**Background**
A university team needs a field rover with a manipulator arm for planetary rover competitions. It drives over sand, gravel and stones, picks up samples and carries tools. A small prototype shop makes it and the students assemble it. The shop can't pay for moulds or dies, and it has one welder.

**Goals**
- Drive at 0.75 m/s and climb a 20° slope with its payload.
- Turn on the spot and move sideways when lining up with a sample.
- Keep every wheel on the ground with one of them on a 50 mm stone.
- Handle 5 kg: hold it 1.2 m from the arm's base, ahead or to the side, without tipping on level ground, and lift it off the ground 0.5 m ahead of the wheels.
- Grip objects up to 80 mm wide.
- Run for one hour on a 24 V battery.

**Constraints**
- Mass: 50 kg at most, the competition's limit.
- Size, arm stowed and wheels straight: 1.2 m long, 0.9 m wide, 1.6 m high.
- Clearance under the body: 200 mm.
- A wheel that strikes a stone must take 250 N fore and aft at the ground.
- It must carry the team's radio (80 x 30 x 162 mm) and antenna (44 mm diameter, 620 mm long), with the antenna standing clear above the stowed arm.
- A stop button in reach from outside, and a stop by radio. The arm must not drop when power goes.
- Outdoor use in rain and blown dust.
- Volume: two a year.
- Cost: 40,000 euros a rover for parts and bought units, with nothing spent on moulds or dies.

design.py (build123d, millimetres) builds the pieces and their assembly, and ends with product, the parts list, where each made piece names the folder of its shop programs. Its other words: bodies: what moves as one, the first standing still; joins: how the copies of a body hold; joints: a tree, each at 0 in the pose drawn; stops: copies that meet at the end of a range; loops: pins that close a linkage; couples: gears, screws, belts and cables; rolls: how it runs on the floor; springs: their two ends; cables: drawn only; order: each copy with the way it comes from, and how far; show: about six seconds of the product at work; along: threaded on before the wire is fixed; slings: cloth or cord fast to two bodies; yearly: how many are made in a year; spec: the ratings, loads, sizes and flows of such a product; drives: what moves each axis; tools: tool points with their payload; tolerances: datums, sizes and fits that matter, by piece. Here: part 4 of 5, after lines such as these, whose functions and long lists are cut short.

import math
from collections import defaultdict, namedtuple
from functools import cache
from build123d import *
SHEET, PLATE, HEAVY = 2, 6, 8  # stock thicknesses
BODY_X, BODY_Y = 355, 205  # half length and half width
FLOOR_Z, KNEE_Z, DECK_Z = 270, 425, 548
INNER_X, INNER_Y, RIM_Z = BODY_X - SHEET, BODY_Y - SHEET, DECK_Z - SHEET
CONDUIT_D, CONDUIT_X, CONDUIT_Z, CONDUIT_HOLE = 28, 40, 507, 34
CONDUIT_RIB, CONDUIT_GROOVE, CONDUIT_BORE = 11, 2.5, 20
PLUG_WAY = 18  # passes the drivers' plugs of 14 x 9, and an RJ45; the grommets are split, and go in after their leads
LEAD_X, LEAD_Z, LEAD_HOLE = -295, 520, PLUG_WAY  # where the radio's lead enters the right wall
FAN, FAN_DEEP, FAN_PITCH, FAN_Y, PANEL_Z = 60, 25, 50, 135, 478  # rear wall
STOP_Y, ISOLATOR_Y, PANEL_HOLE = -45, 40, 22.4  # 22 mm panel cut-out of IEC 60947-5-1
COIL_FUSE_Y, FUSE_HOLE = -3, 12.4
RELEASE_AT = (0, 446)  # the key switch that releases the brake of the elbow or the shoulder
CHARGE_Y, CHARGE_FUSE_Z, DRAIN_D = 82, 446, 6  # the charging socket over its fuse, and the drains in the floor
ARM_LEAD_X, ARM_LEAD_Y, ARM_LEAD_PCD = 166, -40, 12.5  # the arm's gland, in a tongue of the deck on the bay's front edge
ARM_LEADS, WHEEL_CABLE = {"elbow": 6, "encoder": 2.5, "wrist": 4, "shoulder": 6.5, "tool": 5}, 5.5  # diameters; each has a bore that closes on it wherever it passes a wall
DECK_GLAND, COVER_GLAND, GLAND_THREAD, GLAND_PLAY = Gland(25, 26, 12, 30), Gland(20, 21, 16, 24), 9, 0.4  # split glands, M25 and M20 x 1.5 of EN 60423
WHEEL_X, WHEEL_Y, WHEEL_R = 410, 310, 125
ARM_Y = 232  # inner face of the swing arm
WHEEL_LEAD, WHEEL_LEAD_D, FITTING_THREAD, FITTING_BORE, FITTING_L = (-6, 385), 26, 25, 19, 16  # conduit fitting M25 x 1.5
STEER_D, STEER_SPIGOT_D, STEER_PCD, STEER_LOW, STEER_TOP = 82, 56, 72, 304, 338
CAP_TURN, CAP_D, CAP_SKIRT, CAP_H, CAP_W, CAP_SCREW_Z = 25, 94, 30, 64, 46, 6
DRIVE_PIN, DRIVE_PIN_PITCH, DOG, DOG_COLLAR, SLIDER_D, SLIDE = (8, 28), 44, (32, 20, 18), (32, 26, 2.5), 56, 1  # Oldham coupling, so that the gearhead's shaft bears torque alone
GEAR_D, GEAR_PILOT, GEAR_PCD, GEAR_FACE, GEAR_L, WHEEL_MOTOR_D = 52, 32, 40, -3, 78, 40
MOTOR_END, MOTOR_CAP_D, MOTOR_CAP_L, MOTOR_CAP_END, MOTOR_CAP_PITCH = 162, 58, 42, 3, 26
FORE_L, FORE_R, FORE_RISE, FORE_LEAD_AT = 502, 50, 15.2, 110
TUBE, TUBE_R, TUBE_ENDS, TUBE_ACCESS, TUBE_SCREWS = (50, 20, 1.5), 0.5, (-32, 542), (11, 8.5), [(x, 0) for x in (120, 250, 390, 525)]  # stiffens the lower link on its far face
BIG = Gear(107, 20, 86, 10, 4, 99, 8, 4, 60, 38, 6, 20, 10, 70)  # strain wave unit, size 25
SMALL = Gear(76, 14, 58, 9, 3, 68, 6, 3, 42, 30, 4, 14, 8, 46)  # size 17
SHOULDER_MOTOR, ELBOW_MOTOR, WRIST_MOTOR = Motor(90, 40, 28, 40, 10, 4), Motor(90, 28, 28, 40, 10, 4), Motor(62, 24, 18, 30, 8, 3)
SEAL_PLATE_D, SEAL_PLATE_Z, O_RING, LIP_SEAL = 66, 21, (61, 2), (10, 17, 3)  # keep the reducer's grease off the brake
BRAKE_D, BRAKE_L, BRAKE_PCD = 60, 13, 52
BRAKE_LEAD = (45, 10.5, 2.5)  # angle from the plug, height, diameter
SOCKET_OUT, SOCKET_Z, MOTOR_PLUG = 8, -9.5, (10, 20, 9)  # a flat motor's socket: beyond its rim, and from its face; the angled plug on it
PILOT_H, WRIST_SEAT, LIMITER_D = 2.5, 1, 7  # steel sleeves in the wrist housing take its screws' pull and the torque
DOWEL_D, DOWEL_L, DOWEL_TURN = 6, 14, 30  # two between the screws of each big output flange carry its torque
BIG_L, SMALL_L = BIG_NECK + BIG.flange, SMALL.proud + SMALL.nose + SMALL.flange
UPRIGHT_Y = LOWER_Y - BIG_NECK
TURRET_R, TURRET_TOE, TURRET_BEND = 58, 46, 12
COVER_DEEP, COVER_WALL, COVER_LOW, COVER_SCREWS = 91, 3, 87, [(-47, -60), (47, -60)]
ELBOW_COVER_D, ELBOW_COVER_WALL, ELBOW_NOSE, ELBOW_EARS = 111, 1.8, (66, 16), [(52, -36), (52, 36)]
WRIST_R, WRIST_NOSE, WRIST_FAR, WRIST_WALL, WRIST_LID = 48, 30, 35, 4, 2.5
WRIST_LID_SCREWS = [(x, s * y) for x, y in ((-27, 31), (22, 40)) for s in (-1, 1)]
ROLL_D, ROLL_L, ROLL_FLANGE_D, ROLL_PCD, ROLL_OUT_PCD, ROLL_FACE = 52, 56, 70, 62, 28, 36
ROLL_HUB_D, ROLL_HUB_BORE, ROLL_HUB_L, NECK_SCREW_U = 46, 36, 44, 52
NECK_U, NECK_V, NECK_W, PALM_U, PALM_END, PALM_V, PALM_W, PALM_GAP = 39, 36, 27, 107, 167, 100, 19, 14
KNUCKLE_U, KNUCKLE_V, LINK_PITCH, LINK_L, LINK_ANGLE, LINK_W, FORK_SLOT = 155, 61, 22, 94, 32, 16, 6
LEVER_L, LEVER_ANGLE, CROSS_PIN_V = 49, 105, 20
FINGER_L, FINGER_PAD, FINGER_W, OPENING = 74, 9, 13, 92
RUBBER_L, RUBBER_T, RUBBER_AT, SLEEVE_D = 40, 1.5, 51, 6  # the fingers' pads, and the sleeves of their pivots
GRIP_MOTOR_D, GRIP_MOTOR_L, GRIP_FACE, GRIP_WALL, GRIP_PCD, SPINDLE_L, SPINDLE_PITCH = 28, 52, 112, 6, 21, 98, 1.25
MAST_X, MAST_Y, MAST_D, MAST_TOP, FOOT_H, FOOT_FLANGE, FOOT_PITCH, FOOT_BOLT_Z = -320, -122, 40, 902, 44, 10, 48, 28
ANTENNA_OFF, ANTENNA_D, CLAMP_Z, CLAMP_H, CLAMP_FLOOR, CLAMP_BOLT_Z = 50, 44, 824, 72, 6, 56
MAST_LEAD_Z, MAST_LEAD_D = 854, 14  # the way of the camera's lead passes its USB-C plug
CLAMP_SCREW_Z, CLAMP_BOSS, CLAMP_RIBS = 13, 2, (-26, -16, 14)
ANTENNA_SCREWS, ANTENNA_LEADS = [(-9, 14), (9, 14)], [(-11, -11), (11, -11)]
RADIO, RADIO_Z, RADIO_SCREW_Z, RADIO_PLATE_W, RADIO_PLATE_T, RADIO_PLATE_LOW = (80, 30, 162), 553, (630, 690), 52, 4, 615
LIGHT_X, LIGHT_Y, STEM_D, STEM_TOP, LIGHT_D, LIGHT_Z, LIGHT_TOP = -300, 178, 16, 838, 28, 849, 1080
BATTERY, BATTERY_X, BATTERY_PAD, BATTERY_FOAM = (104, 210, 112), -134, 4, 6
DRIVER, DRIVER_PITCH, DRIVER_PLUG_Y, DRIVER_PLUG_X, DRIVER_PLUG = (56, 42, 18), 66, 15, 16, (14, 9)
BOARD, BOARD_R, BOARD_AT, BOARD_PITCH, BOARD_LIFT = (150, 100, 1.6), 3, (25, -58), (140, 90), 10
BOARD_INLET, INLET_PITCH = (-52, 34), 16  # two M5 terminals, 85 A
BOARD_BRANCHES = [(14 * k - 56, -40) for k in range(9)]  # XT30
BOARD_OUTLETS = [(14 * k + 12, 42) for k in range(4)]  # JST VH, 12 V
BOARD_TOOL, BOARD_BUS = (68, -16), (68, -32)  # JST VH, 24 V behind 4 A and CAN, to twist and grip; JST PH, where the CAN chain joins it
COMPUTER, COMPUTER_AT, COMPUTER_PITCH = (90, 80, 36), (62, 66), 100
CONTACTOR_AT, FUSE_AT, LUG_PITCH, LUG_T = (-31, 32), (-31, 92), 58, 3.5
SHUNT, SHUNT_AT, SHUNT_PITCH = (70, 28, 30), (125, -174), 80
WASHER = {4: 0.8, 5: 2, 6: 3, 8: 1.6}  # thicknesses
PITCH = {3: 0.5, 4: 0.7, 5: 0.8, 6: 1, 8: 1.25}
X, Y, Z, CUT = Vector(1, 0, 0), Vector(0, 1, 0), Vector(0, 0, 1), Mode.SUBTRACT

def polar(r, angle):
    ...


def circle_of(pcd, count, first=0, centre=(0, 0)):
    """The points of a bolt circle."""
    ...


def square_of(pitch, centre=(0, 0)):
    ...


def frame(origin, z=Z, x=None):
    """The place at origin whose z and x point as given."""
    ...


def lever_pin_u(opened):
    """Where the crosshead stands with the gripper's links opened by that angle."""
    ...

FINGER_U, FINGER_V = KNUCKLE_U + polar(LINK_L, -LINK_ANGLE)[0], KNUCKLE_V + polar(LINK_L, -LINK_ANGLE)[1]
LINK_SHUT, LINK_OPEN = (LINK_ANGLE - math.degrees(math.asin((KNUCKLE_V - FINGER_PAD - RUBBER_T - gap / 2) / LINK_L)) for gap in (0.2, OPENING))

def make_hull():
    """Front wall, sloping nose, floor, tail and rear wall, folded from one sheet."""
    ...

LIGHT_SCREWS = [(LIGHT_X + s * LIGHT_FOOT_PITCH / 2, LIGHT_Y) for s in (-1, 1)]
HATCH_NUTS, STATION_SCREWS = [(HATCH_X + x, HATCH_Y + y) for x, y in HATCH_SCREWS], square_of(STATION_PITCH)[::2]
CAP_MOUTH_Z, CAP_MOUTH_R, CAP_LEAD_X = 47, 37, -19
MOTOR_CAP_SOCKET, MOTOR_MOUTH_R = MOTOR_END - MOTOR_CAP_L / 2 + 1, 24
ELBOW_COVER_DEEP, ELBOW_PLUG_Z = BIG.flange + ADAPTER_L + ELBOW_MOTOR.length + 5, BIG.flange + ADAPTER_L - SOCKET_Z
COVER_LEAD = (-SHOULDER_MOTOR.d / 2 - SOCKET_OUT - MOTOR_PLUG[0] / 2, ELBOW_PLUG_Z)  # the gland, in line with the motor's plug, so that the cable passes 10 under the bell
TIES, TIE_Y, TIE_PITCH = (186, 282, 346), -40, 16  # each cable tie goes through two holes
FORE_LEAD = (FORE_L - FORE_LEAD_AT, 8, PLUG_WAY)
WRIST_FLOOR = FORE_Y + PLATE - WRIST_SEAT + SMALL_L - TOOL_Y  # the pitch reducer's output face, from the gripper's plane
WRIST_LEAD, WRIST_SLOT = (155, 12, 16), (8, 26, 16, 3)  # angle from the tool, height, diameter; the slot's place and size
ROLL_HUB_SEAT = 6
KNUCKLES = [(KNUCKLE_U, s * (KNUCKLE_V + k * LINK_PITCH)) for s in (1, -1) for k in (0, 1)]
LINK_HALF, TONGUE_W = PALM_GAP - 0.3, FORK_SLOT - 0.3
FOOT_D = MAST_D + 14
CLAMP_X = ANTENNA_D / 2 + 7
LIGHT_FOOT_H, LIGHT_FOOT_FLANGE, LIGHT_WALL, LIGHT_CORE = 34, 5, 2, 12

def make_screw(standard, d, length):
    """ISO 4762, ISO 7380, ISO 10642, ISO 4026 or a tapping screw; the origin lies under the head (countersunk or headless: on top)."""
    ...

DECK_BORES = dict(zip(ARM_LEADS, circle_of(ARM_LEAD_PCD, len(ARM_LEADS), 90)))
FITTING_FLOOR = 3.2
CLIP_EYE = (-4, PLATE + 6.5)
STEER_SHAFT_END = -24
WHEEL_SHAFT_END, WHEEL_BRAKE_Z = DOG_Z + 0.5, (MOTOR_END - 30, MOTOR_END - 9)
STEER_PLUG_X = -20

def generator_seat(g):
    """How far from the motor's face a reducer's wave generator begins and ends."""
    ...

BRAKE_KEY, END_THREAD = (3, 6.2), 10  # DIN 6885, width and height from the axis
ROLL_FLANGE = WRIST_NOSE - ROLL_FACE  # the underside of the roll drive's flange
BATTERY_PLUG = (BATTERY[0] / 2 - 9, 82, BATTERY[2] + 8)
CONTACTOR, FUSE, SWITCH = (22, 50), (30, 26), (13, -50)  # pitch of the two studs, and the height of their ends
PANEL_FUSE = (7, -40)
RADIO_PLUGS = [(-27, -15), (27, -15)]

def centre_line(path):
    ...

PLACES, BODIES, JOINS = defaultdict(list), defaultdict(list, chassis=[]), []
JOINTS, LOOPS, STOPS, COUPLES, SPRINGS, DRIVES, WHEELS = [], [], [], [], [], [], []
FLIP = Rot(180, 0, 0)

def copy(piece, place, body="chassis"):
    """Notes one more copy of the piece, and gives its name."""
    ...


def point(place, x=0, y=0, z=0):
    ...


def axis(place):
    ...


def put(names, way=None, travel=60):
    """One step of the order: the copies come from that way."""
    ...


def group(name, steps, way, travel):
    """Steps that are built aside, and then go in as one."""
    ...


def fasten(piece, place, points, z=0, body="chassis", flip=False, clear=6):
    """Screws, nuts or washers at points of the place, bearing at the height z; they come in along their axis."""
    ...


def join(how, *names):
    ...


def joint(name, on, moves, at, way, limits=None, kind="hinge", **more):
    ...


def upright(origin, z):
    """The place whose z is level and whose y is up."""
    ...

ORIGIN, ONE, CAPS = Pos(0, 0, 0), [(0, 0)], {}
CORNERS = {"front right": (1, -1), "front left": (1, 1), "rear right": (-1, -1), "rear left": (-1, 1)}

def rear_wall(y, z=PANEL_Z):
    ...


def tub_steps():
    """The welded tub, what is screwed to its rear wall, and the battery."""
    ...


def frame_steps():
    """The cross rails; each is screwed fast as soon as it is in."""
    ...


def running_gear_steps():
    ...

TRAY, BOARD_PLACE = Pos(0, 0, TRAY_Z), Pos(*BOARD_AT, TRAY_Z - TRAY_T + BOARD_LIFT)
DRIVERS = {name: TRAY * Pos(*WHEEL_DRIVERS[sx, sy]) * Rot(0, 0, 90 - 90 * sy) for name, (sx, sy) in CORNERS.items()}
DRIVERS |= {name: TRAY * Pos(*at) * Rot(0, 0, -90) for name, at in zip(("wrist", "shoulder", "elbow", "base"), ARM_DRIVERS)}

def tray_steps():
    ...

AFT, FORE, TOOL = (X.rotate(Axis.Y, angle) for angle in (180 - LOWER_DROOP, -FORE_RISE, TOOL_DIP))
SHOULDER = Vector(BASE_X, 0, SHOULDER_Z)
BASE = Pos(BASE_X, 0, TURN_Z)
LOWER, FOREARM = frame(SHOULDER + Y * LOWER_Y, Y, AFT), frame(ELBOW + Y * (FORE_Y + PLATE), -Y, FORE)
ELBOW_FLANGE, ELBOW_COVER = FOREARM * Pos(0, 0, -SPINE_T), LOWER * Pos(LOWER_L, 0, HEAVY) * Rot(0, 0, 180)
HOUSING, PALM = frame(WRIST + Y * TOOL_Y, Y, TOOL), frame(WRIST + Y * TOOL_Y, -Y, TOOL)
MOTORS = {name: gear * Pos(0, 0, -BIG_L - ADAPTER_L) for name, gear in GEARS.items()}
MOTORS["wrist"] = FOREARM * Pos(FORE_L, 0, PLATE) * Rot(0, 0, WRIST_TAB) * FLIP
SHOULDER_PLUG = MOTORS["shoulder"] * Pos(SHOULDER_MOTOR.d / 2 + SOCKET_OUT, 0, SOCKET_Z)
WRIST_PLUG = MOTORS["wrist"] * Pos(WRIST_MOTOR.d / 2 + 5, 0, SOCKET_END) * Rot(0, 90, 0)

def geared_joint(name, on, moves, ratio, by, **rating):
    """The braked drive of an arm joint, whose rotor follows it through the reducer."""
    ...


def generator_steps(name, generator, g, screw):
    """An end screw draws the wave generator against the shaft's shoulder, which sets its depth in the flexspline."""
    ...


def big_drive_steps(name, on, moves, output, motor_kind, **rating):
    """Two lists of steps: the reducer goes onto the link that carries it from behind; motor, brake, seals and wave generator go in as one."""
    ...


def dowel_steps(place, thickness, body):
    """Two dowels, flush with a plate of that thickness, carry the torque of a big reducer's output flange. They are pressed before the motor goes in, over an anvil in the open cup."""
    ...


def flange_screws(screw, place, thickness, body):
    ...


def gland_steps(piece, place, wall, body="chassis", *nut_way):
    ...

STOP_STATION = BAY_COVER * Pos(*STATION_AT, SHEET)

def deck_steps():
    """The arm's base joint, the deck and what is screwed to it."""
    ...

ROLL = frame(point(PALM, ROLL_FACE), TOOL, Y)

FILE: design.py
def gripper_steps():
    """The spindle draws the crosshead, whose pins swing the two parallelograms."""
    motor, cross = frame(point(PALM, GRIP_FACE), TOOL, TOOL.cross(Y)), frame(point(PALM, lever_pin_u(0)), TOOL, TOOL.cross(Y))
    by, crosshead = [copy("Grip motor", motor, "gripper"), copy("Grip spindle", motor, "grip spindle")], copy("Crosshead", cross, "crosshead")
    pins = [copy("Crosshead pin", PALM * Pos(lever_pin_u(0), s * CROSS_PIN_V), "crosshead") for s in (1, -1)]
    join("press", crosshead, *pins)
    steps = put(copy("Palm", PALM, "gripper")) + put(by, -TOOL, 190) + fasten("Cap screw M3x12", motor, circle_of(GRIP_PCD, 2), GRIP_WALL, "gripper")
    steps += group("crosshead", put(crosshead) + put(pins, -Y, 25), TOOL, 80)
    travel = [lever_pin_u(angle) - lever_pin_u(0) for angle in (LINK_SHUT, LINK_OPEN)]
    joint("grip", "gripper", "grip spindle", motor.position, TOOL, [round(-360 * t / SPINDLE_PITCH) for t in travel[::-1]], after={"elbow": 70})
    joint("crosshead", "gripper", "crosshead", cross.position, TOOL, kind="slide")
    COUPLES.append({"follows": "crosshead", "drive": "grip", "ratio": -SPINDLE_PITCH / 360, "between": [crosshead, by[1]]})
    DRIVES.append({"joint": "grip", "by": by, "rated": 0.5, "peak": 0.8, "speed": 1000})
    for side, half, s in (("upper", PALM, 1), ("lower", PALM * FLIP, -1)):
        finger, across = f"{side} finger", point(half, y=1) - half.position
        for link, piece, k in ((f"{side} inner link", "Inner link", 0), (f"{side} outer link", "Outer link", 1)):
            knuckle = half * Pos(KNUCKLE_U, KNUCKLE_V + k * LINK_PITCH)
            sleeved = put(copy(piece, knuckle * Rot(0, 0, -LINK_ANGLE), link)) + put(copy("Knuckle sleeve", knuckle, "gripper"), Y, 30)
            steps += group(link, sleeved, axis(knuckle * Rot(0, 0, -LEVER_ANGLE) * Rot(0, -90, 0)), 110)
            joint(link, "gripper", link, knuckle.position, Y)
        root = half * Pos(FINGER_U, FINGER_V)
        join("glue", tip := copy("Finger", root, finger), pad := copy("Finger pad", root * Pos(RUBBER_AT, -FINGER_PAD) * Rot(90, 0, 0), finger))
        sleeves = [copy("Finger sleeve", root * Pos(0, k * LINK_PITCH), f"{side} {link} link") for k, link in enumerate(("inner", "outer"))]
        steps += group(finger, put(tip) + put(pad, -across, 10) + put(sleeves, Y, 15), TOOL, 30)
        joint(finger, f"{side} inner link", finger, point(half, FINGER_U, FINGER_V), Y)
        LOOPS.append({"between": [finger, f"{side} outer link"], "at": point(half, FINGER_U, FINGER_V + LINK_PITCH), "axis": Y})
        LOOPS.append({"between": [f"{side} inner link", "crosshead"], "type": "slot", "at": point(half, lever_pin_u(0), CROSS_PIN_V), "axis": Y, "along": TOOL * polar(1, -LEVER_ANGLE)[0] + across * polar(1, -LEVER_ANGLE)[1]})
        for link, k in ((f"{side} inner link", 0), (f"{side} outer link", 1)):
            pivot = [(FINGER_U, s * (FINGER_V + k * LINK_PITCH))]
            steps += fasten("Button screw M4x35", PALM, pivot, LINK_HALF, link) + fasten("Lock nut M4", PALM, pivot, -LINK_HALF, link, True)
    return steps + fasten("Button screw M4x45", PALM, KNUCKLES, PALM_W, "gripper") + fasten("Lock nut M4", PALM, KNUCKLES, -PALM_W, "gripper", True)


CLIPS = [FOREARM * Pos(165, FORE_R), FOREARM * Pos(356, -FORE_R) * Rot(0, 0, 180)]
WRIST_MOUTH = HOUSING * Rot(0, 0, WRIST_LEAD[0]) * Pos(WRIST_R, 0, WRIST_LEAD[1])


def forearm_steps():
    """The forearm with the wrist and the gripper."""
    joint("wrist", "forearm", "wrist", HOUSING.position, Y, [-150, 50], after={"elbow": 70})
    joint("twist", "wrist", "gripper", ROLL.position, TOOL, [-180, 180], after={"elbow": 70})
    motor, gear = MOTORS["wrist"], frame(point(HOUSING, z=WRIST_FLOOR), Y, FORE)
    by, floor = [copy("Wrist stator", motor, "forearm"), copy("Wrist rotor", motor, "wrist rotor")], HOUSING * Pos(0, 0, WRIST_FLOOR)
    reducer, generator = [copy("Reducer 17", gear, "forearm"), copy("Flexspline 17", floor, "wrist")], copy("Wave generator 17", motor * Pos(0, 0, generator_seat(SMALL)[0]), "wrist rotor")
    geared_joint("wrist", "forearm", [generator, reducer[1]], 100, by, rated=20, peak=54, speed=45)  # 0.27 N m x 100 x 0.75
    plate, grommet = copy("Forearm", FOREARM, "forearm"), copy("Forearm grommet", FOREARM * Pos(*FORE_LEAD[:2]) * FLIP, "forearm")
    clips = [copy("Edge clip", place, "forearm") for place in CLIPS]
    join("snap", grommet, plate)
    join("clamp", plate, *clips)
    join("glue", plate, spine := copy("Forearm spine", ELBOW_FLANGE, "forearm"))  # epoxy, on a masked face
    steps = put(plate) + put(spine, Y, 20) + put(grommet, Y, 20) + put(clips[0], FORE.cross(Y), 15) + put(clips[1], Y.cross(FORE), 15)
    steps += put(by + [copy("Wrist brake", motor, "forearm"), copy("Wrist plug", WRIST_PLUG, "forearm")], -Y, 25) + fasten("Button screw M4x12", motor, circle_of(WRIST_MOTOR.pcd, 3, 60), PLATE - WRIST_SEAT, "forearm")
    steps += generator_steps("wrist", generator, SMALL, WRIST_MOTOR.end_screw)
    steps += put(reducer, Y, 25) + fasten("Cap screw M3x18", gear, circle_of(SMALL.pcd, SMALL.bolts), SMALL.flange - SMALL_L, "forearm")
    housing, inserts = copy("Wrist housing", HOUSING, "wrist"), fasten("Insert M3x6", ROLL, circle_of(ROLL_PCD, 4, 45), ROLL_FLANGE, "wrist")
    screws = circle_of(SMALL.out_pcd, 6)
    limiters = fasten("Compression limiter", floor, screws, 0, "wrist")
    join("press", housing, *inserts[0]["put"], *limiters[0]["put"])  # melted in
    join("press", housing, bush := copy("Wrist bush", WRIST_MOUTH * Rot(0, 90, 0), "wrist"))
    roll = [copy("Roll drive", ROLL, "wrist"), copy("Roll output", ROLL, "gripper")]
    DRIVES.append({"joint": "twist", "by": roll, "rated": 5, "peak": 11, "speed": 60})
    steps += group("wrist housing", put(housing) + inserts + limiters + put(bush, axis(WRIST_MOUTH * Rot(0, 90, 0)), 10), Y, 35) + fasten("Washer M4", floor, screws, HEAVY, "wrist") + fasten("Cap screw M4x16", floor, screws, HEAVY + WASHER[4], "wrist")
    steps += put(roll, TOOL, 70) + fasten("Cap screw M3x10", ROLL, circle_of(ROLL_PCD, 4, 45), -2, "wrist")
    steps += put(copy("Wrist lid", HOUSING * Pos(0, 0, WRIST_FAR), "wrist"), Y, 20) + fasten("Tapping screw 2.9x9.5", HOUSING, WRIST_LID_SCREWS, WRIST_FAR + WRIST_LID, "wrist")
    steps += put(copy("Roll hub", ROLL, "gripper"), TOOL, 20) + fasten("Cap screw M4x14", ROLL, circle_of(ROLL_OUT_PCD, 4, 45), ROLL_HUB_SEAT, "gripper") + group("gripper", gripper_steps(), TOOL, 50)
    for turn in (90, -90):
        side = PALM * Pos(NECK_SCREW_U, 0) * Rot(turn, 0, 0)
        steps += fasten("Washer M4", side, ONE, NECK_V, "gripper") + fasten("Button screw M4x20", side, ONE, NECK_V + WASHER[4], "gripper")
    return steps


COVER = upright(SHOULDER + Y * UPRIGHT_Y, -Y)
COVER_MOUTH = COVER * Pos(-TURRET_R, *COVER_LEAD) * Rot(0, -90, 0)
ELBOW_MOUTH = ELBOW_COVER * Pos(ELBOW_NOSE[0], 0, ELBOW_PLUG_Z) * Rot(0, 90, 0)


def arm_steps():
    joint("shoulder", "turret", "lower link", LOWER.position, Y, [0, 180], after={"elbow": 140})
    joint("elbow", "lower link", "forearm", FOREARM.position, -Y, [0, 159])
    steps = put(copy("Turret", BASE, "turret"), Z, 20) + flange_screws("Button screw M6x16", BASE, HEAVY, "turret")
    # The motor gives 1.2 N m x 160 x 0.75 = 144; the reducer bears a mean of 140 and peaks of 229. Its 87 is the figure for a life at 2000 rpm.
    reducer, motor = big_drive_steps("shoulder", "turret", "lower link", LOWER, "Shoulder motor", rated=140, peak=229, speed=15)
    steps += reducer + dowel_steps(LOWER, HEAVY, "lower link") + motor
    cover, inserts = copy("Shoulder cover", COVER, "turret"), fasten("Insert M4x8", COVER, COVER_SCREWS, 0, "turret", True)
    join("press", cover, *inserts[0]["put"])  # melted in
    steps += group("shoulder cover", put(cover) + inserts + gland_steps("Cover gland", COVER_MOUTH, COVER_WALL, "turret", Y * COVER_DEEP), -Y, 95) + fasten("Button screw M4x16", COVER, COVER_SCREWS, -HEAVY, "turret", True)
    steps += put(plate := copy("Lower link", LOWER, "lower link"), Y, 10)
    reducer, motor = big_drive_steps("elbow", "lower link", "forearm", ELBOW_FLANGE, "Flat motor", rated=55, peak=160, speed=20)  # 0.46 N m x 160 x 0.75
    join("snap", grommet := copy("Elbow grommet", ELBOW_MOUTH, "lower link"), cover := copy("Elbow cover", ELBOW_COVER, "lower link"))
    motor += group("elbow cover", put(cover) + put(grommet, -AFT, 10), Y, 90) + fasten("Button screw M4x12", ELBOW_COVER, ELBOW_EARS, 4, "lower link")
    join("glue", plate, tube := copy("Link tube", frame(point(LOWER, z=HEAVY + TUBE[1] / 2), AFT, Y.cross(AFT)), "lower link"))  # epoxy
    steps += put(tube, Y, 10)
    for screws in (flange_screws("Button screw M6x18", LOWER, HEAVY + TUBE[2], "lower link"), fasten("Button screw M4x10", LOWER, TUBE_SCREWS, HEAVY + TUBE[2], "lower link")):
        steps += put(screws[0]["put"], Y, 40)
    steps += reducer + [{"group": "forearm", "steps": forearm_steps()}, {"put": ["@forearm"], "path": [Y * -3, Z * 260]}]
    ties = [copy("Cable tie", LOWER * Pos(x, TIE_Y), "lower link") for x in TIES]
    join("tie", plate, *ties)
    return steps + dowel_steps(ELBOW_FLANGE, HEAVY, "forearm") + flange_screws("Button screw M6x25", FOREARM, PLATE, "forearm") + motor + [{"put": ties, "in_place": "tied"}]


CLAMP, LIGHT = Pos(MAST_X, MAST_Y, CLAMP_Z), Pos(LIGHT_X, LIGHT_Y)
ANTENNA = CLAMP * Pos(0, -ANTENNA_OFF)


def mast_steps():
    foot = Pos(MAST_X, MAST_Y, DECK_Z)
    mast, plug = copy("Mast", foot * Pos(0, 0, FOOT_FLANGE)), copy("Mast plug", Pos(MAST_X, MAST_Y, MAST_TOP))
    join("press", mast, plug)
    low, high = upright(point(foot, z=FOOT_BOLT_Z), -X), upright(point(CLAMP, z=CLAMP_BOLT_Z), -X)
    join("press", socket := copy("Mast foot", foot), liner := copy("Mast bush", foot * Pos(0, 0, FOOT_FLANGE)))
    steps = put(socket, Z, 20) + fasten("Button screw M5x20", foot, square_of(FOOT_PITCH), FOOT_FLANGE) + put(liner, Z, 50) + put(mast, Z, 50)
    steps += fasten("Cap screw M5x60", low, ONE, FOOT_D / 2 - 1) + fasten("Lock nut M5", low, ONE, 1 - FOOT_D / 2, flip=True)
    boss = upright(point(ANTENNA, -CLAMP_X - CLAMP_BOSS, 0, CLAMP_SCREW_Z), -X)
    join("press", clamp := copy("Antenna clamp", CLAMP), insert := copy("Insert M4x8", boss))  # melted in
    head = put(clamp) + put(insert, -X, 15) + put(copy("Antenna", ANTENNA * Pos(0, 0, CLAMP_FLOOR)), Z, 90) + put(copy("Radio plate", ANTENNA), -Z, 20) + fasten("Button screw M4x16", ANTENNA, ANTENNA_SCREWS, -RADIO_PLATE_T, flip=True)
    head += fasten("Cap screw M4x12", boss, ONE, ANTENNA_D / 2 + 12 - CLAMP_X - CLAMP_BOSS)  # its tip steadies the antenna
    head += put(copy("Radio", ANTENNA * Pos(0, 0, RADIO_Z - CLAMP_Z)), -Y, 20) + fasten("Button screw M4x12", upright(point(ANTENNA, z=-CLAMP_Z), Y), [(0, z) for z in RADIO_SCREW_Z], RADIO_PLATE_T)
    join("press", mast, bush := copy("Mast bush", frame(point(CLAMP, CLAMP_X, 0, MAST_LEAD_Z - CLAMP_Z), X)))
    steps += group("antenna", head, Z, 90) + put(plug, Z, 20) + put(bush, X, 15) + put(copy("Camera", high * Pos(0, 0, -CLAMP_X) * FLIP), X, 20) + fasten("Cap screw M5x65", high, ONE, CLAMP_X)
    parts = [copy(piece, LIGHT * Pos(0, 0, z)) for piece, z in (("Light foot", DECK_Z), ("Light stem", DECK_Z + LIGHT_FOOT_FLANGE), ("Light socket", LIGHT_Z), ("LED core", LIGHT_Z), ("Light tube", LIGHT_Z), ("Light cap", LIGHT_TOP))]
    join("glue", parts[1], parts[0], parts[2])
    join("glue", parts[2], parts[3], parts[4])
    join("glue", parts[4], parts[5])
    steps += put(parts[0], Z, 20) + fasten("Button screw M4x10", Pos(0, 0, DECK_Z), LIGHT_SCREWS, LIGHT_FOOT_FLANGE)
    return steps + [step for part, travel in zip(parts[1:], (40, 40, 20, 250, 20)) for step in put(part, Z, travel)]


# How the conduits hang on the right side, between their straight ends; the left side is its mirror, but for the loop at the front wheel.
# A wheel's conduit is over 420 long between its ends, and full lock takes 400.
SAG = {1: [(42, -257, 494), (45, -272, 455), (47, -270, 402), (80, -268, 349), (140, -270, 320), (218, -280, 327), (278, -312, 355), (314, -342, 379)],
       -1: [(-41, -257, 495), (-52, -273, 460), (-83, -271, 413), (-147, -272, 355), (-220, -280, 329), (-275, -305, 337), (-312, -340, 370)]}
DROP = {1: [(402, -150, 380), (406, -90, 343), (420, -48, 282), (452, -58, 230), (484, -122, 211)],
        -1: [(-405, -160, 392), (-410, -110, 388), (-414, -78, 346), (-394, -78, 288), (-350, -94, 244), (-326, -142, 213)]}
COIL = [(408, -162, 364), (422, -138, 260), (422, -116, 178), (450, -106, 130), (496, -104, 122), (528, -118, 160), (518, -148, 199), (487, -168, 198)]
WRAP = [Vector(p) for p in ((-314, -250, 436), (-326, -250, 423), (-356, -250, 416), (-384, -250, 422), (-393, -250, 435))]
CONDUITS, SLINGS = {}, []


def conduit_steps():
    steps = []
    for k, (name, (sx, sy)) in enumerate(CORNERS.items(), 1):
        hung = lambda path: [Vector(x, -sy * y, z) for x, y, z in path]
        centre, mouth = Vector(sx * WHEEL_X, sy * WHEEL_Y), X * -sx * polar(1, CAP_TURN)[0] + Y * sy * polar(1, CAP_TURN)[1]
        wall = [Vector(sx * CONDUIT_X, sy * (BODY_Y + out), CONDUIT_Z) for out in (-CONDUIT_RIB / 2, 6, 22)]
        cap = [centre + mouth * (CAP_MOUTH_R + out) + Z * (STEER_TOP + CAP_MOUTH_Z) for out in (32, 14, 0)]
        plate = [Vector(sx * (WHEEL_X + WHEEL_LEAD[0]), sy * (ARM_Y - PLATE - out), WHEEL_LEAD[1]) for out in (FITTING_FLOOR, FITTING_L, FITTING_L + 10)]
        socket = [centre - Y * sy * MOTOR_CAP_SOCKET + Z * WHEEL_R + (X + Z).normalized() * (MOTOR_MOUTH_R + out) for out in (48, 20, 10, 0)]
        for kind, path, bodies, ends in (("side", wall + hung(SAG[sx]) + cap, ("chassis", f"{name} arm"), (f"Conduit grommet-{k}", CAPS[name][0])),
                                         ("wheel", plate + hung(COIL if sx == sy == 1 else DROP[sx]) + socket, (f"{name} arm", f"{name} fork"), (f"Conduit fitting-{k}", f"Motor cap-{k}"))):
            CONDUITS[piece := f"{name.capitalize()} {kind} conduit"] = path
            SLINGS.append([conduit := copy(piece, ORIGIN, bodies[0]), *bodies])  # a hose that bends between two bodies
            join("press", conduit, *ends)  # pushed in past the barbs
            steps.append({"put": [conduit], "in_place": "threaded"})
    return steps + [{"put": [copy("Lead wrap", ORIGIN)], "in_place": "wound"}]


ORDER = tub_steps() + frame_steps() + running_gear_steps() + tray_steps() + deck_steps() + arm_steps() + mast_steps() + conduit_steps()


# ================================================================ cables
CABLES = []
BLACK, RED, PURPLE, GREY = "black rubber", "#c01818 plastic", "#7a3cb4 plastic", "grey plastic"


def run(body, r, *corners):
    """A fixed stretch of cable through the corners, bent at the radius r where there is room."""
    corners = [Vector(c) for c in corners]
    ways = [(b - a).normalized() for a, b in zip(corners, corners[1:])]
    cuts = [0] + [r * math.tan(math.radians(a.get_angle(b)) / 2) for a, b in zip(ways, ways[1:])] + [0]
    room = [1] + [min(1, (b - a).length / max(p + q, 0.001)) for a, b, p, q in zip(corners, corners[1:], cuts, cuts[1:])] + [1]
    cuts = [cut * min(a, b) for cut, a, b in zip(cuts, room, room[1:])]
    through = []
    for k, way in enumerate(ways):
        start, end = corners[k] + way * cuts[k], corners[k + 1] - way * cuts[k + 1]
        through += [[body, p, way] for p in ((start, end) if (end - start).length > 1 else (end if k else start,))]
    return through


def along(conduit, body, *places):
    """The points of a conduit's centre line at these parts of its length."""
    line = centre_line(CONDUITS[conduit])
    return [[body, line @ place, line % place] for place in places]


def beside(through, offset):
    """The same way, for a cable that starts at that offset from it."""
    offset, before, shifted = Vector(offset), through[0][2], []
    for body, p, way in through:
        offset -= (before + way) * (offset.dot(way) / (1 + before.dot(way)))
        shifted.append([body, p + offset, before := way])
    return shifted


def backward(through):
    return [[body, p, -way] for body, p, way in through[::-1]]


def hanging(body, *points):
    """A loose stretch of cable, by points with their directions."""
    return [[body, Vector(p), Vector(way).normalized()] for p, way in points]


def cable(d, finish, *stretches):
    CABLES.append({"d": d, "finish": finish, "through": sum(stretches, [])})


def bridge(d, finish, start, end, z, *via):
    """A lead inside the body that rises from one terminal to the height z and drops onto the other."""
    cable(d, finish, run("chassis", 3.6 * d, start, (start.X, start.Y, z), *via, (end.X, end.Y, z), end))


def on_board(x, y):
    return point(BOARD_PLACE, x, y, BOARD[2])


def driver_plug(name, side, x=0):
    return point(DRIVERS[name], x, side * DRIVER_PLUG_Y, DRIVER[2])


def stud_ends(place, pitch, end):
    return [point(place, s * pitch / 2, 0, end) for s in (-1, 1)]


def computer_port(x, z):
    return point(TRAY * Pos(*COMPUTER_AT), x, -COMPUTER[1] / 2, z)


WAY_X, WAY_Y = (-68, -200), 116  # the leads to the rear pass on either side of the battery, which lifts out between them


def past_battery(side, y, z):
    return (WAY_X[0], y, z), (WAY_X[0], side * WAY_Y, z), (WAY_X[1], side * WAY_Y, z)


def into_computer(x, z, y=4):
    port = computer_port(x, z)
    return *past_battery(-1, y, port.Z)[::-1], (port.X, y, port.Z), port


def power_cables():
    plus, minus = (point(Pos(BATTERY_X, s * 6, FLOOR_Z + 2 * SHEET), *BATTERY_PLUG) for s in (-1, 1))
    fuse, contactor = stud_ends(TRAY * Pos(*FUSE_AT), *FUSE), stud_ends(TRAY * Pos(*CONTACTOR_AT), *CONTACTOR)
    stop, isolator, socket = (stud_ends(rear_wall(y), *SWITCH) for y in (STOP_Y, ISOLATOR_Y, CHARGE_Y))
    holder, charge = (stud_ends(wall, *PANEL_FUSE) for wall in (rear_wall(COIL_FUSE_Y), rear_wall(CHARGE_Y, CHARGE_FUSE_Z)))
    station = [point(STOP_STATION, x, y, -8) for x, y in square_of(6)]
    inlet = [on_board(BOARD_INLET[0] + s * INLET_PITCH / 2, BOARD_INLET[1]) for s in (-1, 1)]
    coil = [point(TRAY * Pos(*CONTACTOR_AT), x, 24, 13) for x in (-4, 4)]
    bridge(6, RED, plus, fuse[0], 525)
    cable(6, RED, run("chassis", 22, fuse[1], fuse[1] + Z * 30, (-27, WAY_Y + 5, 534), (-110, WAY_Y + 5, 520), (WAY_X[1], WAY_Y + 5, 500), isolator[0] + X * 50, isolator[0]))
    cable(6, RED, run("chassis", 22, isolator[1], isolator[1] + X * 70, (WAY_X[1], WAY_Y + 12, 476), (WAY_X[0], WAY_Y + 12, 538), (WAY_X[0], 70, 538), contactor[0] + Z * 23, contactor[0]))
    bridge(6, RED, contactor[1], inlet[1], 538)
    cable(6, BLACK, run("chassis", 22, minus, minus + Z * 36, (-105, inlet[0].Y, 430), (-105, inlet[0].Y, 520), inlet[0] + Z * 46, inlet[0]))
    cable(2.5, RED, run("chassis", 10, isolator[1], isolator[1] + Vector(16, -10, 0), holder[0] + X * 26, holder[0]))
    cable(2.5, RED, run("chassis", 10, holder[1], holder[1] + X * 26, stop[0] + X * 16, stop[0]))
    cable(2.5, RED, run("chassis", 10, stop[1], stop[1] + X * 40, (-230, 60, 460), (-225, 128, 490), station[2] - Z * 52, station[2]))
    cable(2.5, RED, run("chassis", 10, station[3], station[3] - Z * 58, *past_battery(1, 68, coil[0].Z)[1::-1], coil[0] + Y * 12, coil[0]))
    cable(2.5, BLACK, run("chassis", 10, station[1], station[1] - Z * 70, (-110, 130, 466), (-105, inlet[0].Y + 8, 500), (-80, inlet[0].Y + 8, 505), inlet[0] + Vector(-3, 0, 30), inlet[0]))
    enable = driver_plug("rear left", -1, -22)
    cable(2.5, GREY, run("chassis", 10, station[0], station[0] - Z * 36, (enable.X, enable.Y, station[0].Z - 36), enable))
    cable(3, RED, run("chassis", 10, socket[0], socket[0] + X * 18, charge[0] + X * 28, charge[0]))
    cable(3, RED, run("chassis", 10, charge[1], charge[1] + X * 34, isolator[0] + Vector(22, 6, -14), isolator[0]))
    cable(3, BLACK, run("chassis", 12, socket[1], socket[1] + X * 30, (WAY_X[1], WAY_Y - 2, 440), (-110, WAY_Y - 2, 440), minus + Vector(0, 8, 24), minus))
    cable(2.5, BLACK, run("chassis", 9, coil[1], coil[1] + Y * 12, (0, 68, coil[1].Z), (0, 10, 502), inlet[0] + Z * 28, inlet[0]))
    for at, name, z in zip(BOARD_BRANCHES, ("rear left", "front left", "rear right", "front right", "base", "elbow", "shoulder", "wrist"), (528, 522, 504, 504, 534, 528, 522, 504)):
        bridge(5, BLACK, on_board(*at), driver_plug(name, -1, DRIVER_PLUG_X), z)
    bridge(5, BLACK, on_board(*BOARD_BRANCHES[-1]), point(TRAY * Pos(*SHUNT_AT), -26, 0, SHUNT[2]), 516)
    outlets = [on_board(*at) for at in BOARD_OUTLETS]
    for outlet, s, z in ((outlets[0], -1, 506), (outlets[1], 1, 510)):
        fan = Vector(FAN_DEEP / 2 - INNER_X, s * (FAN_Y - FAN / 2), PANEL_Z + 16)
        cable(2.5, BLACK, run("chassis", 12, outlet, (outlet.X, outlet.Y, z), (0, -4, z), *past_battery(s, -4, z), fan + Vector(40, -26 * s, 0), fan - Y * 26 * s, fan))
    lamp = point(LIGHT, z=LIGHT_Z)
    cable(3, BLACK, run("chassis", 12, outlets[2], (outlets[2].X, outlets[2].Y, 514), (0, 0, 514), *past_battery(1, 0, 514), (lamp.X, lamp.Y, 505), lamp))
    port = computer_port(22, 32)
    cable(4, BLACK, run("chassis", 13, outlets[3], outlets[3] + Z * 30, (port.X, 2, outlets[3].Z + 30), (port.X, 12, port.Z), port))


def release_cables():
    """The brakes' pairs leave the motor plugs at the shoulder's and the elbow's driver, and are looped through the release switch."""
    switch = rear_wall(*RELEASE_AT)
    loops, supply = stud_ends(switch, *SWITCH), stud_ends(switch * Rot(0, 0, 90), *SWITCH)
    fused, minus = stud_ends(rear_wall(COIL_FUSE_Y), *PANEL_FUSE)[1], stud_ends(rear_wall(CHARGE_Y), *SWITCH)[1]
    cable(2.5, RED, run("chassis", 10, fused, fused + X * 26, supply[1] + X * 16, supply[1]))
    cable(2.5, BLACK, run("chassis", 10, supply[0], supply[0] + X * 16, minus + X * 16, minus))
    for name, start, y, x in (("shoulder", loops[0], 3 - WAY_Y, 171), ("elbow", loops[1], -3 - WAY_Y, 186)):
        plug, z = driver_plug(name, 1, 5.2), 499
        way = [start + X * 30, (WAY_X[1], y, z - 30), (WAY_X[0] - 40, y, z), (x - 60, y, z), (x, -80, z), (x, plug.Y - 20, z), (plug.X, plug.Y, z)]
        cable(3.5, GREY, run("chassis", 12, start, *way, plug))


def bus_cables():
    chain = ("rear left", "front left", "base", "elbow", "shoulder", "wrist", "front right", "rear right")
    bridge(3, GREY, point(TRAY * Pos(*COMPUTER_AT), -40, 30, COMPUTER[2]), driver_plug(chain[0], -1, -19), 514)
    for first, second in zip(chain, chain[1:]):
        bridge(3, GREY, driver_plug(first, -1, -13), driver_plug(second, -1, -19), 496)
    bridge(3, GREY, driver_plug(chain[-1], -1, -13), on_board(*BOARD_BUS), 511)


def corner_cables():
    for name, (sx, sy) in CORNERS.items():
        side, wheel, arm, cap, hand = f"{name.capitalize()} side conduit", f"{name.capitalize()} wheel conduit", f"{name} arm", CAPS[name][1], -sx * sy
        hose = along(side, "chassis", 0, 0.06, 0.12, 0.18, 0.25, 0.33) + along(side, arm, 0.45, 0.53, 0.61, 0.7, 0.78, 0.85, 0.9, 0.95, 1)
        steering, drive = (backward(beside(backward(hose), point(cap, y=y * hand) - cap.position)) for y in (-3, 3))
        for lead, plug in ((steering, driver_plug(name, -1)), (drive, driver_plug(name, 1))):
            lead[:1] = run("chassis", 21, plug, (plug.X, plug.Y, lead[0][1].Z), lead[0][1])
        cable(4.5, BLACK, steering, run(arm, 0, point(cap, STEER_PLUG_X - 0.5, -3 * hand, CAP_MOUTH_Z), point(cap, STEER_PLUG_X, -3 * hand, CAP_MOUTH_Z)))
        drop = along(wheel, arm, 0, 0.07, 0.14, 0.21, 0.28) + along(wheel, f"{name} fork", *(0.44 + 0.07 * k for k in range(9)))
        across = run(arm, 18, drive[-1][1], point(cap, CAP_LEAD_X, 3 * hand, CAP_MOUTH_Z), point(cap, CAP_LEAD_X, 38 * hand, CAP_MOUTH_Z), drop[0][1] + Y * sy * 28, drop[0][1])
        cable(WHEEL_CABLE, BLACK, drive, across[1:-1], drop, [[f"{name} fork", drop[-1][1] + drop[-1][2] * 6, drop[-1][2]]])


def motor_plug(name, m):
    return point(MOTORS[name], m.d / 2 + SOCKET_OUT, 0, SOCKET_Z)

def arm_cables():
    base = motor_plug("base", ELBOW_MOTOR)
    plug = driver_plug("base", 1)
    cable(6, BLACK, run("chassis", 22, plug, plug + Z * 24, (225, plug.Y, 507), base + Y * 50, base))
    for name, body in (("base", "chassis"), ("shoulder", "turret"), ("elbow", "lower link")):
        motor, (angle, z, d), r = MOTORS[name], BRAKE_LEAD, ELBOW_MOTOR.d / 2 + 4  # the brake's lead stays in front of the stator's flange, away from the bell
        way = [(*polar(BRAKE_D / 2, angle), z), (*polar(r, angle), z), (r, 7, z), (r, 7, 0)]
        cable(d, RED, run(body, 8, *(point(motor, *p) for p in way)))

    # The arm's cables are tied together from the deck's gland to the lower link. This loop is 655 long; wound round the turret,
    # with base and shoulder at their ends, it takes 570.
    gland = {name: hanging("chassis", *(((ARM_LEAD_X + x, ARM_LEAD_Y + y, DECK_Z + z), Z) for z in (-GLAND_THREAD, DECK_GLAND.height))) for name, (x, y) in DECK_BORES.items()}
    loop = hanging("chassis", ((138, -42, 588), (-1, -0.2, 0)), ((94, -54, 567), (-1, -0.1, -0.1)), ((64, -28, 597), (0, 0.6, 1)))
    loop += hanging("turret", ((140, 2, 646), (1, 0.3, 0)), ((183, 18, 612), (0.1, 0.2, -1)))
    loop += hanging("lower link", ((178, 56, 571), (-0.4, 1, 0)), ((150, 104, 562), (-0.5, 1, 0)), ((104, 156, 561), -X), ((78, 130, 563), (0.2, -1, 0)), ((114, 92, 580), (0.5, -1, 0.6)))
    loop += hanging("lower link", *((point(LOWER, x, TIE_Y, HEAVY + 2), AFT) for x in (TIES[0] - 12, TIES[-1] + 4)))
    offsets = {"elbow": (3.2, 1.2), "tool": (-3, 0.7), "wrist": (-0.6, 5.3), "encoder": (2.9, 5.6)}  # across the link, and off it
    tied = {name: backward(beside(backward(loop), point(LOWER, 0, *offset) - LOWER.position)) for name, offset in offsets.items()}

    def rise(name, plug, z):
        hole = gland[name][0][1]
        return run("chassis", 20, plug, (plug.X, plug.Y, z), (hole.X, hole.Y, z), hole)[:-1] + gland[name]

    # The shoulder's cable has a loop of its own between two glands, 360 long, of which the base takes 300.
    on_deck = hanging("chassis", ((160, -70, 586), (-0.4, -1, 0)), ((134, -124, 558), (-0.8, -1, -0.2)), ((100, -138, 556), -X), ((74, -110, 556), Y), ((96, -72, 582), (0.6, 0.8, 0.8)), ((126, -36, 606), (0.8, 0.8, 0)))
    inside = hanging("turret", (point(COVER_MOUTH, z=COVER_GLAND.height), X), (point(SHOULDER_PLUG, MOTOR_PLUG[0] / 2, MOTOR_PLUG[1] / 2), X))
    cable(ARM_LEADS["shoulder"], PURPLE, hanging("chassis", (driver_plug("shoulder", 1), Z)), gland["shoulder"], on_deck, inside)
    elbow = motor_plug("elbow", ELBOW_MOTOR)
    to_elbow = hanging("lower link", (point(LOWER, 462, TIE_Y + 4, HEAVY + 22), AFT + Y * 0.3), (elbow - AFT * 20, AFT), (elbow, AFT))
    cable(ARM_LEADS["elbow"], BLACK, rise("elbow", driver_plug("elbow", 1), 512), tied["elbow"], to_elbow)

    # The elbow gives slack as it opens. The loop behind the forearm is 270 long, of which the wrist takes 220.
    round_elbow = hanging("lower link", ((-126, 70, 572), (-1, 0, -1)), ((-160, 56, 557.5), (-1, -0.7, 0)), ((-222, 25, 567), (-1, 0, 0.05)), ((-350, 25, 556), (-1, 0, 0)), ((-404, 25, 610), Z))
    eyes = [point(place, 0, *CLIP_EYE) for place in CLIPS]
    over = hanging("forearm", (point(FOREARM, 30, 56, PLATE + 7), FORE), (eyes[0] - FORE * 8, FORE), (eyes[0] + FORE * 8, FORE))
    hole = point(FOREARM, *FORE_LEAD[:2], PLATE / 2)
    to_wrist = run("forearm", 20, hole - Y * 5, hole + Y * 38, hole + Vector(-68, 43, -10), hole + Vector(-68, 96, 0), hole + Vector(-20, 99, 16))[:-1]
    to_wrist += run("wrist", 18, point(WRIST_MOUTH, 34, 0, 4), point(WRIST_MOUTH, 14), point(WRIST_MOUTH, -9), point(ROLL, 12, -17, ROLL_FLANGE - ROLL_L + 6))
    under = hanging("forearm", (eyes[1] - FORE * 8, FORE), (eyes[1] + FORE * 8, FORE))
    tool, wrist, encoder = beside(round_elbow + over + under, Y * -2.1), beside(round_elbow + over, Y * 2.5), beside(round_elbow + over + under, (-2.3, 0.7, 2.3))
    tool += hanging("forearm", (hole + Vector(3, -26, -24), (-0.1, -0.1, 1)))
    cable(ARM_LEADS["tool"], BLACK, rise("tool", on_board(*BOARD_TOOL), 515), tied["tool"], tool, to_wrist)
    plugs = [point(WRIST_PLUG, x, -MOTOR_PLUG[1] / 2) for x in (3, 7)]
    tab = point(WRIST_PLUG, y=-1) - WRIST_PLUG.position
    wrist += run("forearm", 30, (-150, 29, 702), (-74, 29, 696), (15, 29, 700), (66, 22, 712), plugs[0] + tab * 22, plugs[0])
    cable(ARM_LEADS["wrist"], PURPLE, rise("wrist", driver_plug("wrist", 1), 512), tied["wrist"], wrist)
    encoder += run("forearm", 10, (26, 16, 682), (30, 12, 736), (48, 10, 738), (70, 10, 712), plugs[1] + tab * 22, plugs[1])
    cable(ARM_LEADS["encoder"], RED, rise("encoder", driver_plug("wrist", 1, -DRIVER_PLUG_X), 517), tied["encoder"], encoder)
    brake = [point(WRIST_PLUG, x, 0, z) for x, z in ((MOTOR_PLUG[0] + 10, -5), (MOTOR_PLUG[0] + 10, 2.5), (MOTOR_PLUG[0], 2.5))]
    cable(2.5, RED, run("forearm", 7.5, *brake))
    back = ROLL_FLANGE - ROLL_L
    cable(2.5, BLACK, run("wrist", 9, *(point(ROLL, 0, y, z) for y, z in ((19, back + 6), (19, back - 11), (0, back - 11), (0, back + 4)))), run("gripper", 0, point(ROLL), point(PALM, GRIP_FACE - GRIP_MOTOR_L)))


def mast_cables():
    radio, wall = point(ANTENNA, z=RADIO_Z - CLAMP_Z), Vector(LEAD_X, -BODY_Y, LEAD_Z)
    wrap = centre_line(WRAP)
    drop = run("chassis", 18, radio + Vector(-10, -RADIO[1], 8), radio + Vector(-10, -45, -2), (-308, -244, 504)) + hanging("chassis", ((-303, -250, 460), (-0.1, 0, -1)))
    rise = hanging("chassis", ((-373, -248, 481), (0.7, 0.1, 1)), ((-330, -226, 518), (1, 0.4, 0.3))) + run("chassis", 15, wall - Y * 4, wall + Y * 40, *into_computer(-30, 24, 2))
    cable(5, BLACK, drop, [["chassis", wrap @ (k / 6), wrap % (k / 6)] for k in range(7)], rise)
    for (x, y), (u, v) in zip(RADIO_PLUGS, ANTENNA_LEADS):
        low, high = radio + Vector(x, y, RADIO[2] + 22), point(ANTENNA, u, v, CLAMP_FLOOR - 12)
        cable(3, BLACK, run("chassis", 30, low, low + Z * 16, high - Z * 24, high))
    camera = [point(CLAMP, CLAMP_X + 24, 0, z) for z in (CLAMP_BOLT_Z - 11, MAST_LEAD_Z - CLAMP_Z)]
    mast = [(MAST_X + x, MAST_Y + y, z) for x, y, z in ((0, 0, MAST_LEAD_Z), (0, 6, DECK_Z + FOOT_BOLT_Z + 4), (0, 0, DECK_Z + FOOT_FLANGE + 4), (0, 0, 506))]
    cable(3, BLACK, run("chassis", 14, *camera, *mast, *into_computer(-38, 17, 8)))


for lay in (power_cables, release_cables, bus_cables, corner_cables, arm_cables, mast_cables):
    lay()


# ================================================================ the list of pieces
BLUE, SKY, ORANGE, NAVY = "#0a62a8", "#0c8fd8", "#f08a0c", "#1846b4"
BARE, BLACK_ANODISED = "aluminium", "black anodised"
AL, AL_SHEET, STAINLESS, NYLON, FILAMENT = "aluminium 6061-T6", "aluminium 5052-H32", "stainless steel 303", "PA12", "ASA"
SCREWS = {"Cap screw": "ISO4762", "Button screw": "ISO7380", "Countersunk screw": "ISO10642", "Set screw": "ISO4026", "Tapping screw": "TAPPING"}


def made(material, finish, *names):
    return {name: {"folder": name.lower().replace(" ", "_"), "material": material, "finish": finish} for name in names}


def tapped(d, points, start, end, plane=Plane.XY, pitch=None, male=False):
    """The threads of a bought part, from the height start to end."""
    return [{"male": male, "d": d, "pitch": pitch or PITCH[d], "from": plane.from_local_coords((x, y, start)), "to": plane.from_local_coords((x, y, end))} for x, y in points]


def unit(name, parts):
    """A bought unit: for each of its pieces the finish, the grams and its threads."""
    return {piece: {"bought": name, "finish": finish, "grams": grams, **({"threads": sum(threads, [])} if threads else {})} for piece, (finish, grams, *threads) in parts.items()}


def flat_motor(kind, m, g, name, stator, rotor, **more):
    end = generator_seat(g)[1] - 0.5
    return unit(name, {f"{kind} stator": ("black paint", stator, tapped(4, circle_of(m.pcd, 3, 60), 0, -8)), f"{kind} rotor": ("blackened steel", rotor, tapped(m.end_screw, ONE, end, end - END_THREAD)),
                       **{f"{kind} {part}": look for part, look in more.items()}})


def strain_wave(size, g, name, grams):
    return unit(name, {f"Reducer {size}": ("aluminium", grams[0]), f"Flexspline {size}": ("steel", grams[1], tapped(g.out_bolt, circle_of(g.out_pcd, 6), 0, -10)), f"Wave generator {size}": ("steel", grams[2])})


def screw_size(piece):
    """("ISO4762", 4, 12) for "Cap screw M4x12"."""
    kind, _, size = piece.rpartition(" ")
    return SCREWS[kind], *(float(n) if "." in n else int(n) for n in size.lstrip("M").split("x"))


PIECES = {
    **made(AL_SHEET, f"{BLUE} paint", "Hull", "Right wall", "Left wall", "Deck", "Bay cover"),
    **made(AL_SHEET, BARE, "Tray", "Battery tray", "Battery strap", "Bracket top", "Turret"),
    **made(AL_SHEET, "light grey paint", "Radio plate"),
    **made("aluminium 6063-T6", BARE, "Rail", "Short rail", "Link tube"),
    **made(AL, BARE, "Arm base plate", "Mast plate", "Pivot carrier", "Pivot hub", "Swing arm", "Shelf", "Shelf back", "Gusset", "Bearing spacer", "Outer leg", "Inner leg", "Fork crown", "Fork web"),
    **made(AL, BARE, "Inner spacer", "Wheel hub", "Motor adapter", "Lower link", "Forearm spine", "Mast"),
    **made(AL, f"{BLUE} paint", "Forearm"),
    **made(AL, BLACK_ANODISED, "Shock bracket", "Steering housing", "Steering spindle", "Hub cover", "Motor can", "Axle block", "Roll hub", "Light stem"),
    **made("aluminium 7075-T6", BLACK_ANODISED, "Shock standoff"),
    **made("aluminium 7075-T6", BARE, "Drive dog"),
    **made(STAINLESS, "stainless steel", "Pivot pin", "Shock sleeve", "Stub axle"),
    **made("brass C360", "brass", "Crosshead"),
    **made("acetal (POM)", "white plastic", "Pivot bush", "Coupling slider", "Seal plate"),
    **made("acrylic", "clear", "Hatch lid", "Light tube"),
    **made("foam", "black foam", "Battery pad", "Bay gasket", "Hatch gasket"),
    **made("rubber EPDM", "black rubber", "Finger pad", "Lead bush"),
    **made("FR4", "green plastic", "Power board"),
    **made(NYLON, f"{ORANGE} plastic", "Tyre"),
    **made(NYLON, f"{ORANGE} plastic", "Hatch frame", "Light foot"),
    **made(FILAMENT, f"{ORANGE} plastic", "Corner guard", "Shoulder cover", "Mast foot"),
    **made(NYLON, f"{SKY} plastic", "Steering cap", "Mirrored steering cap", "Axle cap", "Wrist housing", "Wrist lid"),
    **made(NYLON, f"{NAVY} plastic", "Finger"),
    **made(NYLON, "black plastic", "Palm", "Inner link", "Outer link", "Elbow cover", "Light socket", "Light cap"),
    **made(NYLON, "#2b2b2d plastic", "Rim"),
    **made(NYLON, "#b4b6b8 plastic", "Motor cap"),
    **made(FILAMENT, "#b4b6b8 plastic", "Antenna clamp"),
    **unit("brushless motor 24 V 100 W with planetary gearhead 52 mm 66:1, power-off brake 6 W 0.4 N m, Hall sensors and encoder", {
        "Wheel brake": ("blackened steel", 50),
        "Wheel gearmotor": ("black paint", 1060, tapped(5, circle_of(GEAR_PCD, 4), GEAR_FACE, GEAR_FACE + 10), tapped(3, circle_of(MOTOR_CAP_PITCH, 2), MOTOR_END, MOTOR_END - 7)),
        "Wheel shaft": ("steel", 55, tapped(5, ONE, WHEEL_SHAFT_END, WHEEL_SHAFT_END + 13))}),
    **unit("servo actuator 24 V 100 W, flat brushless motor, 50:1 gearing, absolute encoder, CAN driver", {
        "Steering actuator": ("black paint", 440, *(tapped(3, [(0, CAP_SCREW_Z)], s * STEER_D / 2, s * (STEER_D / 2 - 7), Plane.XZ) for s in (-1, 1))),
        "Steering output": ("steel", 80, tapped(5, ONE, STEER_SHAFT_END, STEER_SHAFT_END + 13))}),
    **unit("coil-over shock absorber 172 x 55 with bump and rebound rubbers, 16 mm packer on the rod, spring 16 N/mm, free length 113", {
        "Shock head": (f"{SKY} paint", 45), "Shock cylinder": ("#3a3228 paint", 60), "Shock rod": (f"{SKY} paint", 80), "Shock spring": ("#d8d2bc paint", 120),
        "Shock packer": ("black plastic", 10)}),
    **strain_wave(25, BIG, "strain wave reducer size 25, 160:1, high-torque type, with cross-roller output bearing", (500, 300, 90)),
    **strain_wave(17, SMALL, "strain wave reducer size 17, 100:1, with cross-roller output bearing", (190, 110, 35)),
    **flat_motor("Shoulder motor", SHOULDER_MOTOR, BIG, "flat brushless motor 90 mm 24 V 400 W, Hall sensors and multi-turn encoder", 620, 360, plug=("black plastic", 4)),
    **flat_motor("Flat motor", ELBOW_MOTOR, BIG, "flat brushless motor 90 mm 24 V 160 W, Hall sensors and multi-turn encoder", 390, 240),
    **flat_motor("Wrist", WRIST_MOTOR, SMALL, "flat brushless motor 60 mm 24 V 100 W, closed, with power-off brake 5 W 0.32 N m, Hall sensors and multi-turn encoder", 220, 135,
                 brake=("black paint", 90), plug=("#f0501e plastic", 4)),
    **unit("power-off brake 24 V 8 W, 1.6 N m", {"Brake": ("blackened steel", 150), "Brake disc": ("steel", 25)}),
    **unit("hollow-shaft servo actuator 24 V 25 W, 100:1, absolute encoder, CAN driver", {
        "Roll drive": ("black paint", 250), "Roll output": ("steel", 60, tapped(4, circle_of(ROLL_OUT_PCD, 4, 45), 0, -10))}),
    **unit("spindle drive: brushless motor 24 V 15 W, 28:1, M8 lead screw, encoder, CAN driver", {
        "Grip motor": ("black paint", 130, tapped(3, circle_of(GRIP_PCD, 2), 0, -8)), "Grip spindle": ("steel", 40, tapped(8, ONE, GRIP_WALL, SPINDLE_L, male=True))}),
    **unit("ball bearing 61812-2RS 60 x 78 x 10", {"Wheel bearing inner ring": ("steel", 40), "Wheel bearing outer ring": ("steel", 65)}),
    **unit("angular contact ball bearing 7906-2RS 30 x 47 x 9, 25 degrees", {"Steering bearing inner ring": ("steel", 17), "Steering bearing outer ring": ("steel", 28)}),
    **{f"Stub bearing {ring} ring": {"bought": "BEARING 6901"} for ring in ("inner", "outer")},
    "Steering seal": {"bought": "V-ring seal V-35A", "material": "rubber NBR", "finish": "black rubber", "grams": 3},
    "Lip seal": {"bought": "shaft seal {} x {} x {}".format(*LIP_SEAL), "material": "rubber NBR", "finish": "black rubber", "grams": 1},
    "O-ring": {"bought": "ORING {}x{}".format(*O_RING), "material": "rubber NBR"},
    **unit("lithium-ion battery pack 7S 25.2 V 20 Ah, with protection board and thermistor", {"Battery": ("#20242c plastic", 2700)}),
    **unit("brushless motor controller 10 to 50 V, 15 A, 30 A peak, CAN, Hall and multi-turn encoder inputs, brake output", {"Motor driver": ("dark grey paint", 60)}),
    **unit("embedded computer 12 V 15 W, with CAN, USB, powered Ethernet port and inertial sensor", {"Computer": ("blackened steel", 280)}),
    **unit("DC contactor 100 A, coil 24 V 2 W", {"Contactor": ("black plastic", 150)}),
    **unit("fuse 40 A in bolt-down holder", {"Main fuse": ("black plastic", 40)}),
    **{piece: part for name, amps in (("Coil fuse", 2), ("Charge fuse", 10))
       for piece, part in unit(f"fuse {amps} A, 5 x 20, in panel holder", {name: ("black plastic", 8, tapped(12, ONE, 0, -12, pitch=1, male=True))}).items()},
    **unit("charging socket 22 mm, 2 poles, 15 A, keyed, with dust cap", {"Charge socket": ("black plastic", 22, tapped(22, ONE, 0, -14, pitch=1, male=True))}),
    **unit("shunt regulator 31 V, 60 W, 400 W for seconds", {"Shunt regulator": ("black anodised", 110)}),
    **unit("emergency stop station 24 V: latching button, radio stop and self-holding safety relay with two contacts", {
        "Stop station": ("yellow plastic", 170, tapped(4, STATION_SCREWS, 0, 10)), "Station head": ("red plastic", 12)}),
    **unit("panel nut M12 x 1", {"Fuse nut": ("black plastic", 1, tapped(12, ONE, 0, 5, pitch=1))}),
    **unit("fan 60 x 25, 12 V 1.5 W", {"Fan": ("black plastic", 45)}),
    **unit("finger guard 60 mm", {"Fan guard": ("black plastic", 8)}),
    **unit("louvred fan filter 60 mm with mat, IP54", {"Fan filter": ("black plastic", 15)}),
    **unit("emergency stop switch 22 mm, latching, 24 V 6 A", {"Stop switch": ("yellow plastic", 35, tapped(22, ONE, 0, -14, pitch=1, male=True)), "Stop head": ("red plastic", 12)}),
    **unit("battery isolator switch 22 mm, 100 A", {"Isolator": ("black plastic", 70, tapped(22, ONE, 0, -14, pitch=1, male=True)), "Isolator key": ("red plastic", 8)}),
    **unit("key switch 22 mm, spring return to centre, two changeover contacts each way, 24 V 3 A", {
        "Release switch": ("black plastic", 40, tapped(22, ONE, 0, -14, pitch=1, male=True)), "Release key": ("steel", 8)}),
    **unit("panel nut M22 x 1", {"Panel nut": ("black plastic", 3, tapped(22, ONE, 0, 5, pitch=1))}),
    **unit("outdoor radio 5 GHz, 24 V 8 W over Ethernet", {"Radio": ("#e4e8ee plastic", 250, tapped(4, [(0, z - RADIO_Z) for z in RADIO_SCREW_Z], 0, 10, Plane.XZ))}),
    **unit("omnidirectional antenna 5 GHz 10 dBi", {"Antenna": ("#b4b6b8 plastic", 380, tapped(4, ANTENNA_SCREWS, 0, 10))}),
    **unit("camera 5 V 1 W, USB", {"Camera": ("dark grey plastic", 25, tapped(5, ONE, 0, 10))}),
    **unit("LED strip lamp 12 V 4 W, on a core", {"LED core": ("#2ee07c plastic", 30)}),
    **{piece: {"bought": "corrugated cable conduit 28", "material": "TPE", "finish": "black plastic", "flexible": True, "grams": 60} for piece in CONDUITS},
    **unit("conduit fitting M25 x 1.5 for conduit 28", {"Conduit fitting": ("black plastic", 12, tapped(FITTING_THREAD, ONE, 0, -PLATE - HEAVY, pitch=1.5, male=True))}),
    "Mast plug": {"bought": "ribbed tube plug 40", "material": "HDPE", "finish": "black plastic", "grams": 7},
    **{piece: {"bought": f"split rubber grommet {hole}", "material": "rubber EPDM", "finish": "black rubber"} for piece, hole in (
        ("Conduit grommet", CONDUIT_HOLE), ("Lead grommet", LEAD_HOLE), ("Cap grommet", PLUG_WAY), ("Fitting seal", FITTING_BORE), ("Forearm grommet", FORE_LEAD[2]), ("Elbow grommet", PLUG_WAY),
        ("Wrist bush", WRIST_LEAD[2]), ("Mast bush", MAST_LEAD_D))},
    **{piece: part for name, g, insert, grams in (("Deck gland", DECK_GLAND, "five-hole", 10), ("Cover gland", COVER_GLAND, "one-hole", 9)) for piece, part in (
        unit(f"split cable gland M{g.thread} x 1.5, IP66, with {insert} insert", {name: ("black plastic", grams, tapped(g.thread, ONE, 0, -GLAND_THREAD, pitch=1.5, male=True))})
        | unit(f"panel nut M{g.thread} x 1.5", {f"{name} nut": ("black plastic", 2, tapped(g.thread, ONE, 0, 5, pitch=1.5))})).items()},
    "Cable tie": {"bought": "cable tie 3.6 x 100", "material": "PA6", "finish": "black plastic", "flexible": True, "grams": 0.5},
    "Lead wrap": {"bought": "spiral cable wrap 14", "material": "TPE", "finish": "black plastic", "flexible": True, "grams": 5},
    "Edge clip": {"bought": "cable clip for a 6 mm edge", "material": "PA6", "finish": "black plastic", "grams": 1},
    **unit("spacer sleeve 6 x 4.2 x 28", {"Knuckle sleeve": ("stainless steel", 3.2)}),
    **unit("spacer sleeve 6 x 4.2 x 12", {"Finger sleeve": ("stainless steel", 1.4)}),
    **unit("grooved pin ISO 8742 4 x 26", {"Crosshead pin": ("steel", 2.6)}),
    **unit("slot nut M5 for slot 6, with spring ball", {"Slot nut": ("zinc steel", 2.5, tapped(5, ONE, -0.3, -5))}),
    **unit("spacer bolt M5 x 8, male and female", {"Deck spacer": ("aluminium", 1.8, tapped(5, ONE, HEAVY, 1), tapped(5, ONE, 0, -5.5, male=True))}),
    **unit("spacer sleeve 7 x 4.2 x 2", {"Cover sleeve": ("stainless steel", 0.4)}),
    **unit("compression limiter M4, knurled, 7 x 4.3 x 8", {"Compression limiter": ("zinc steel", 1.5)}),
    **{f"Large washer M{d}": {"bought": f"large washer ISO 7093 M{d}", "finish": "stainless steel", "grams": grams} for d, grams in ((3, 0.4), (4, 0.8))},
    **unit("heavy washer DIN 7349 M5", {"Heavy washer M5": ("stainless steel", 2.4)}),
    **unit("heavy washer DIN 7349 M6", {"Heavy washer M6": ("stainless steel", 4.6)}),
    **{piece: {"bought": name} for piece, name in (("Washer M5", "ISO7089 M5"), ("Washer M8", "ISO7089 M8"), ("Clinch nut M4", "CLINCH M4"), ("Clinch nut M5", "CLINCH M5"), ("Standoff", "STANDOFF M3x10"),
                                                    ("Insert M3x6", "INSERT M3x6"), ("Insert M4x8", "INSERT M4x8"), ("Dowel", f"ISO2338 {DOWEL_D}x{DOWEL_L}"), ("Drive pin", "ISO2338 {}x{}".format(*DRIVE_PIN)),
                                                    ("Washer M4", "ISO7089 M4"))},
    **{f"Lock nut M{d}": {"bought": f"ISO10511 M{d}", "finish": "stainless steel"} for d in (4, 5, 8)},
    # Screws are A2-70, and the black ones 12.9; all that run in metal without a lock nut get medium thread locker.
    **{piece: {"bought": f"{screw_size(piece)[0]} {piece.rpartition(' ')[2]}", "finish": "blackened steel" if piece in ("Cap screw M3x12", "Cap screw M4x12", "Cap screw M4x16", "Cap screw M4x35") else "stainless steel"} for piece in PLACES if piece.rpartition(" ")[0] in SCREWS},
}


def copies(piece, shape=None):
    """Every copy of the piece, in its place; a screw's shape follows from its name."""
    shape = make_screw(*screw_size(piece)) if shape is None else shape
    return [place * shape for place in PLACES[piece]]


if __name__ == "__main__":
    assembly = Compound(children=[
        *copies("Hull", make_hull()),  # Hull
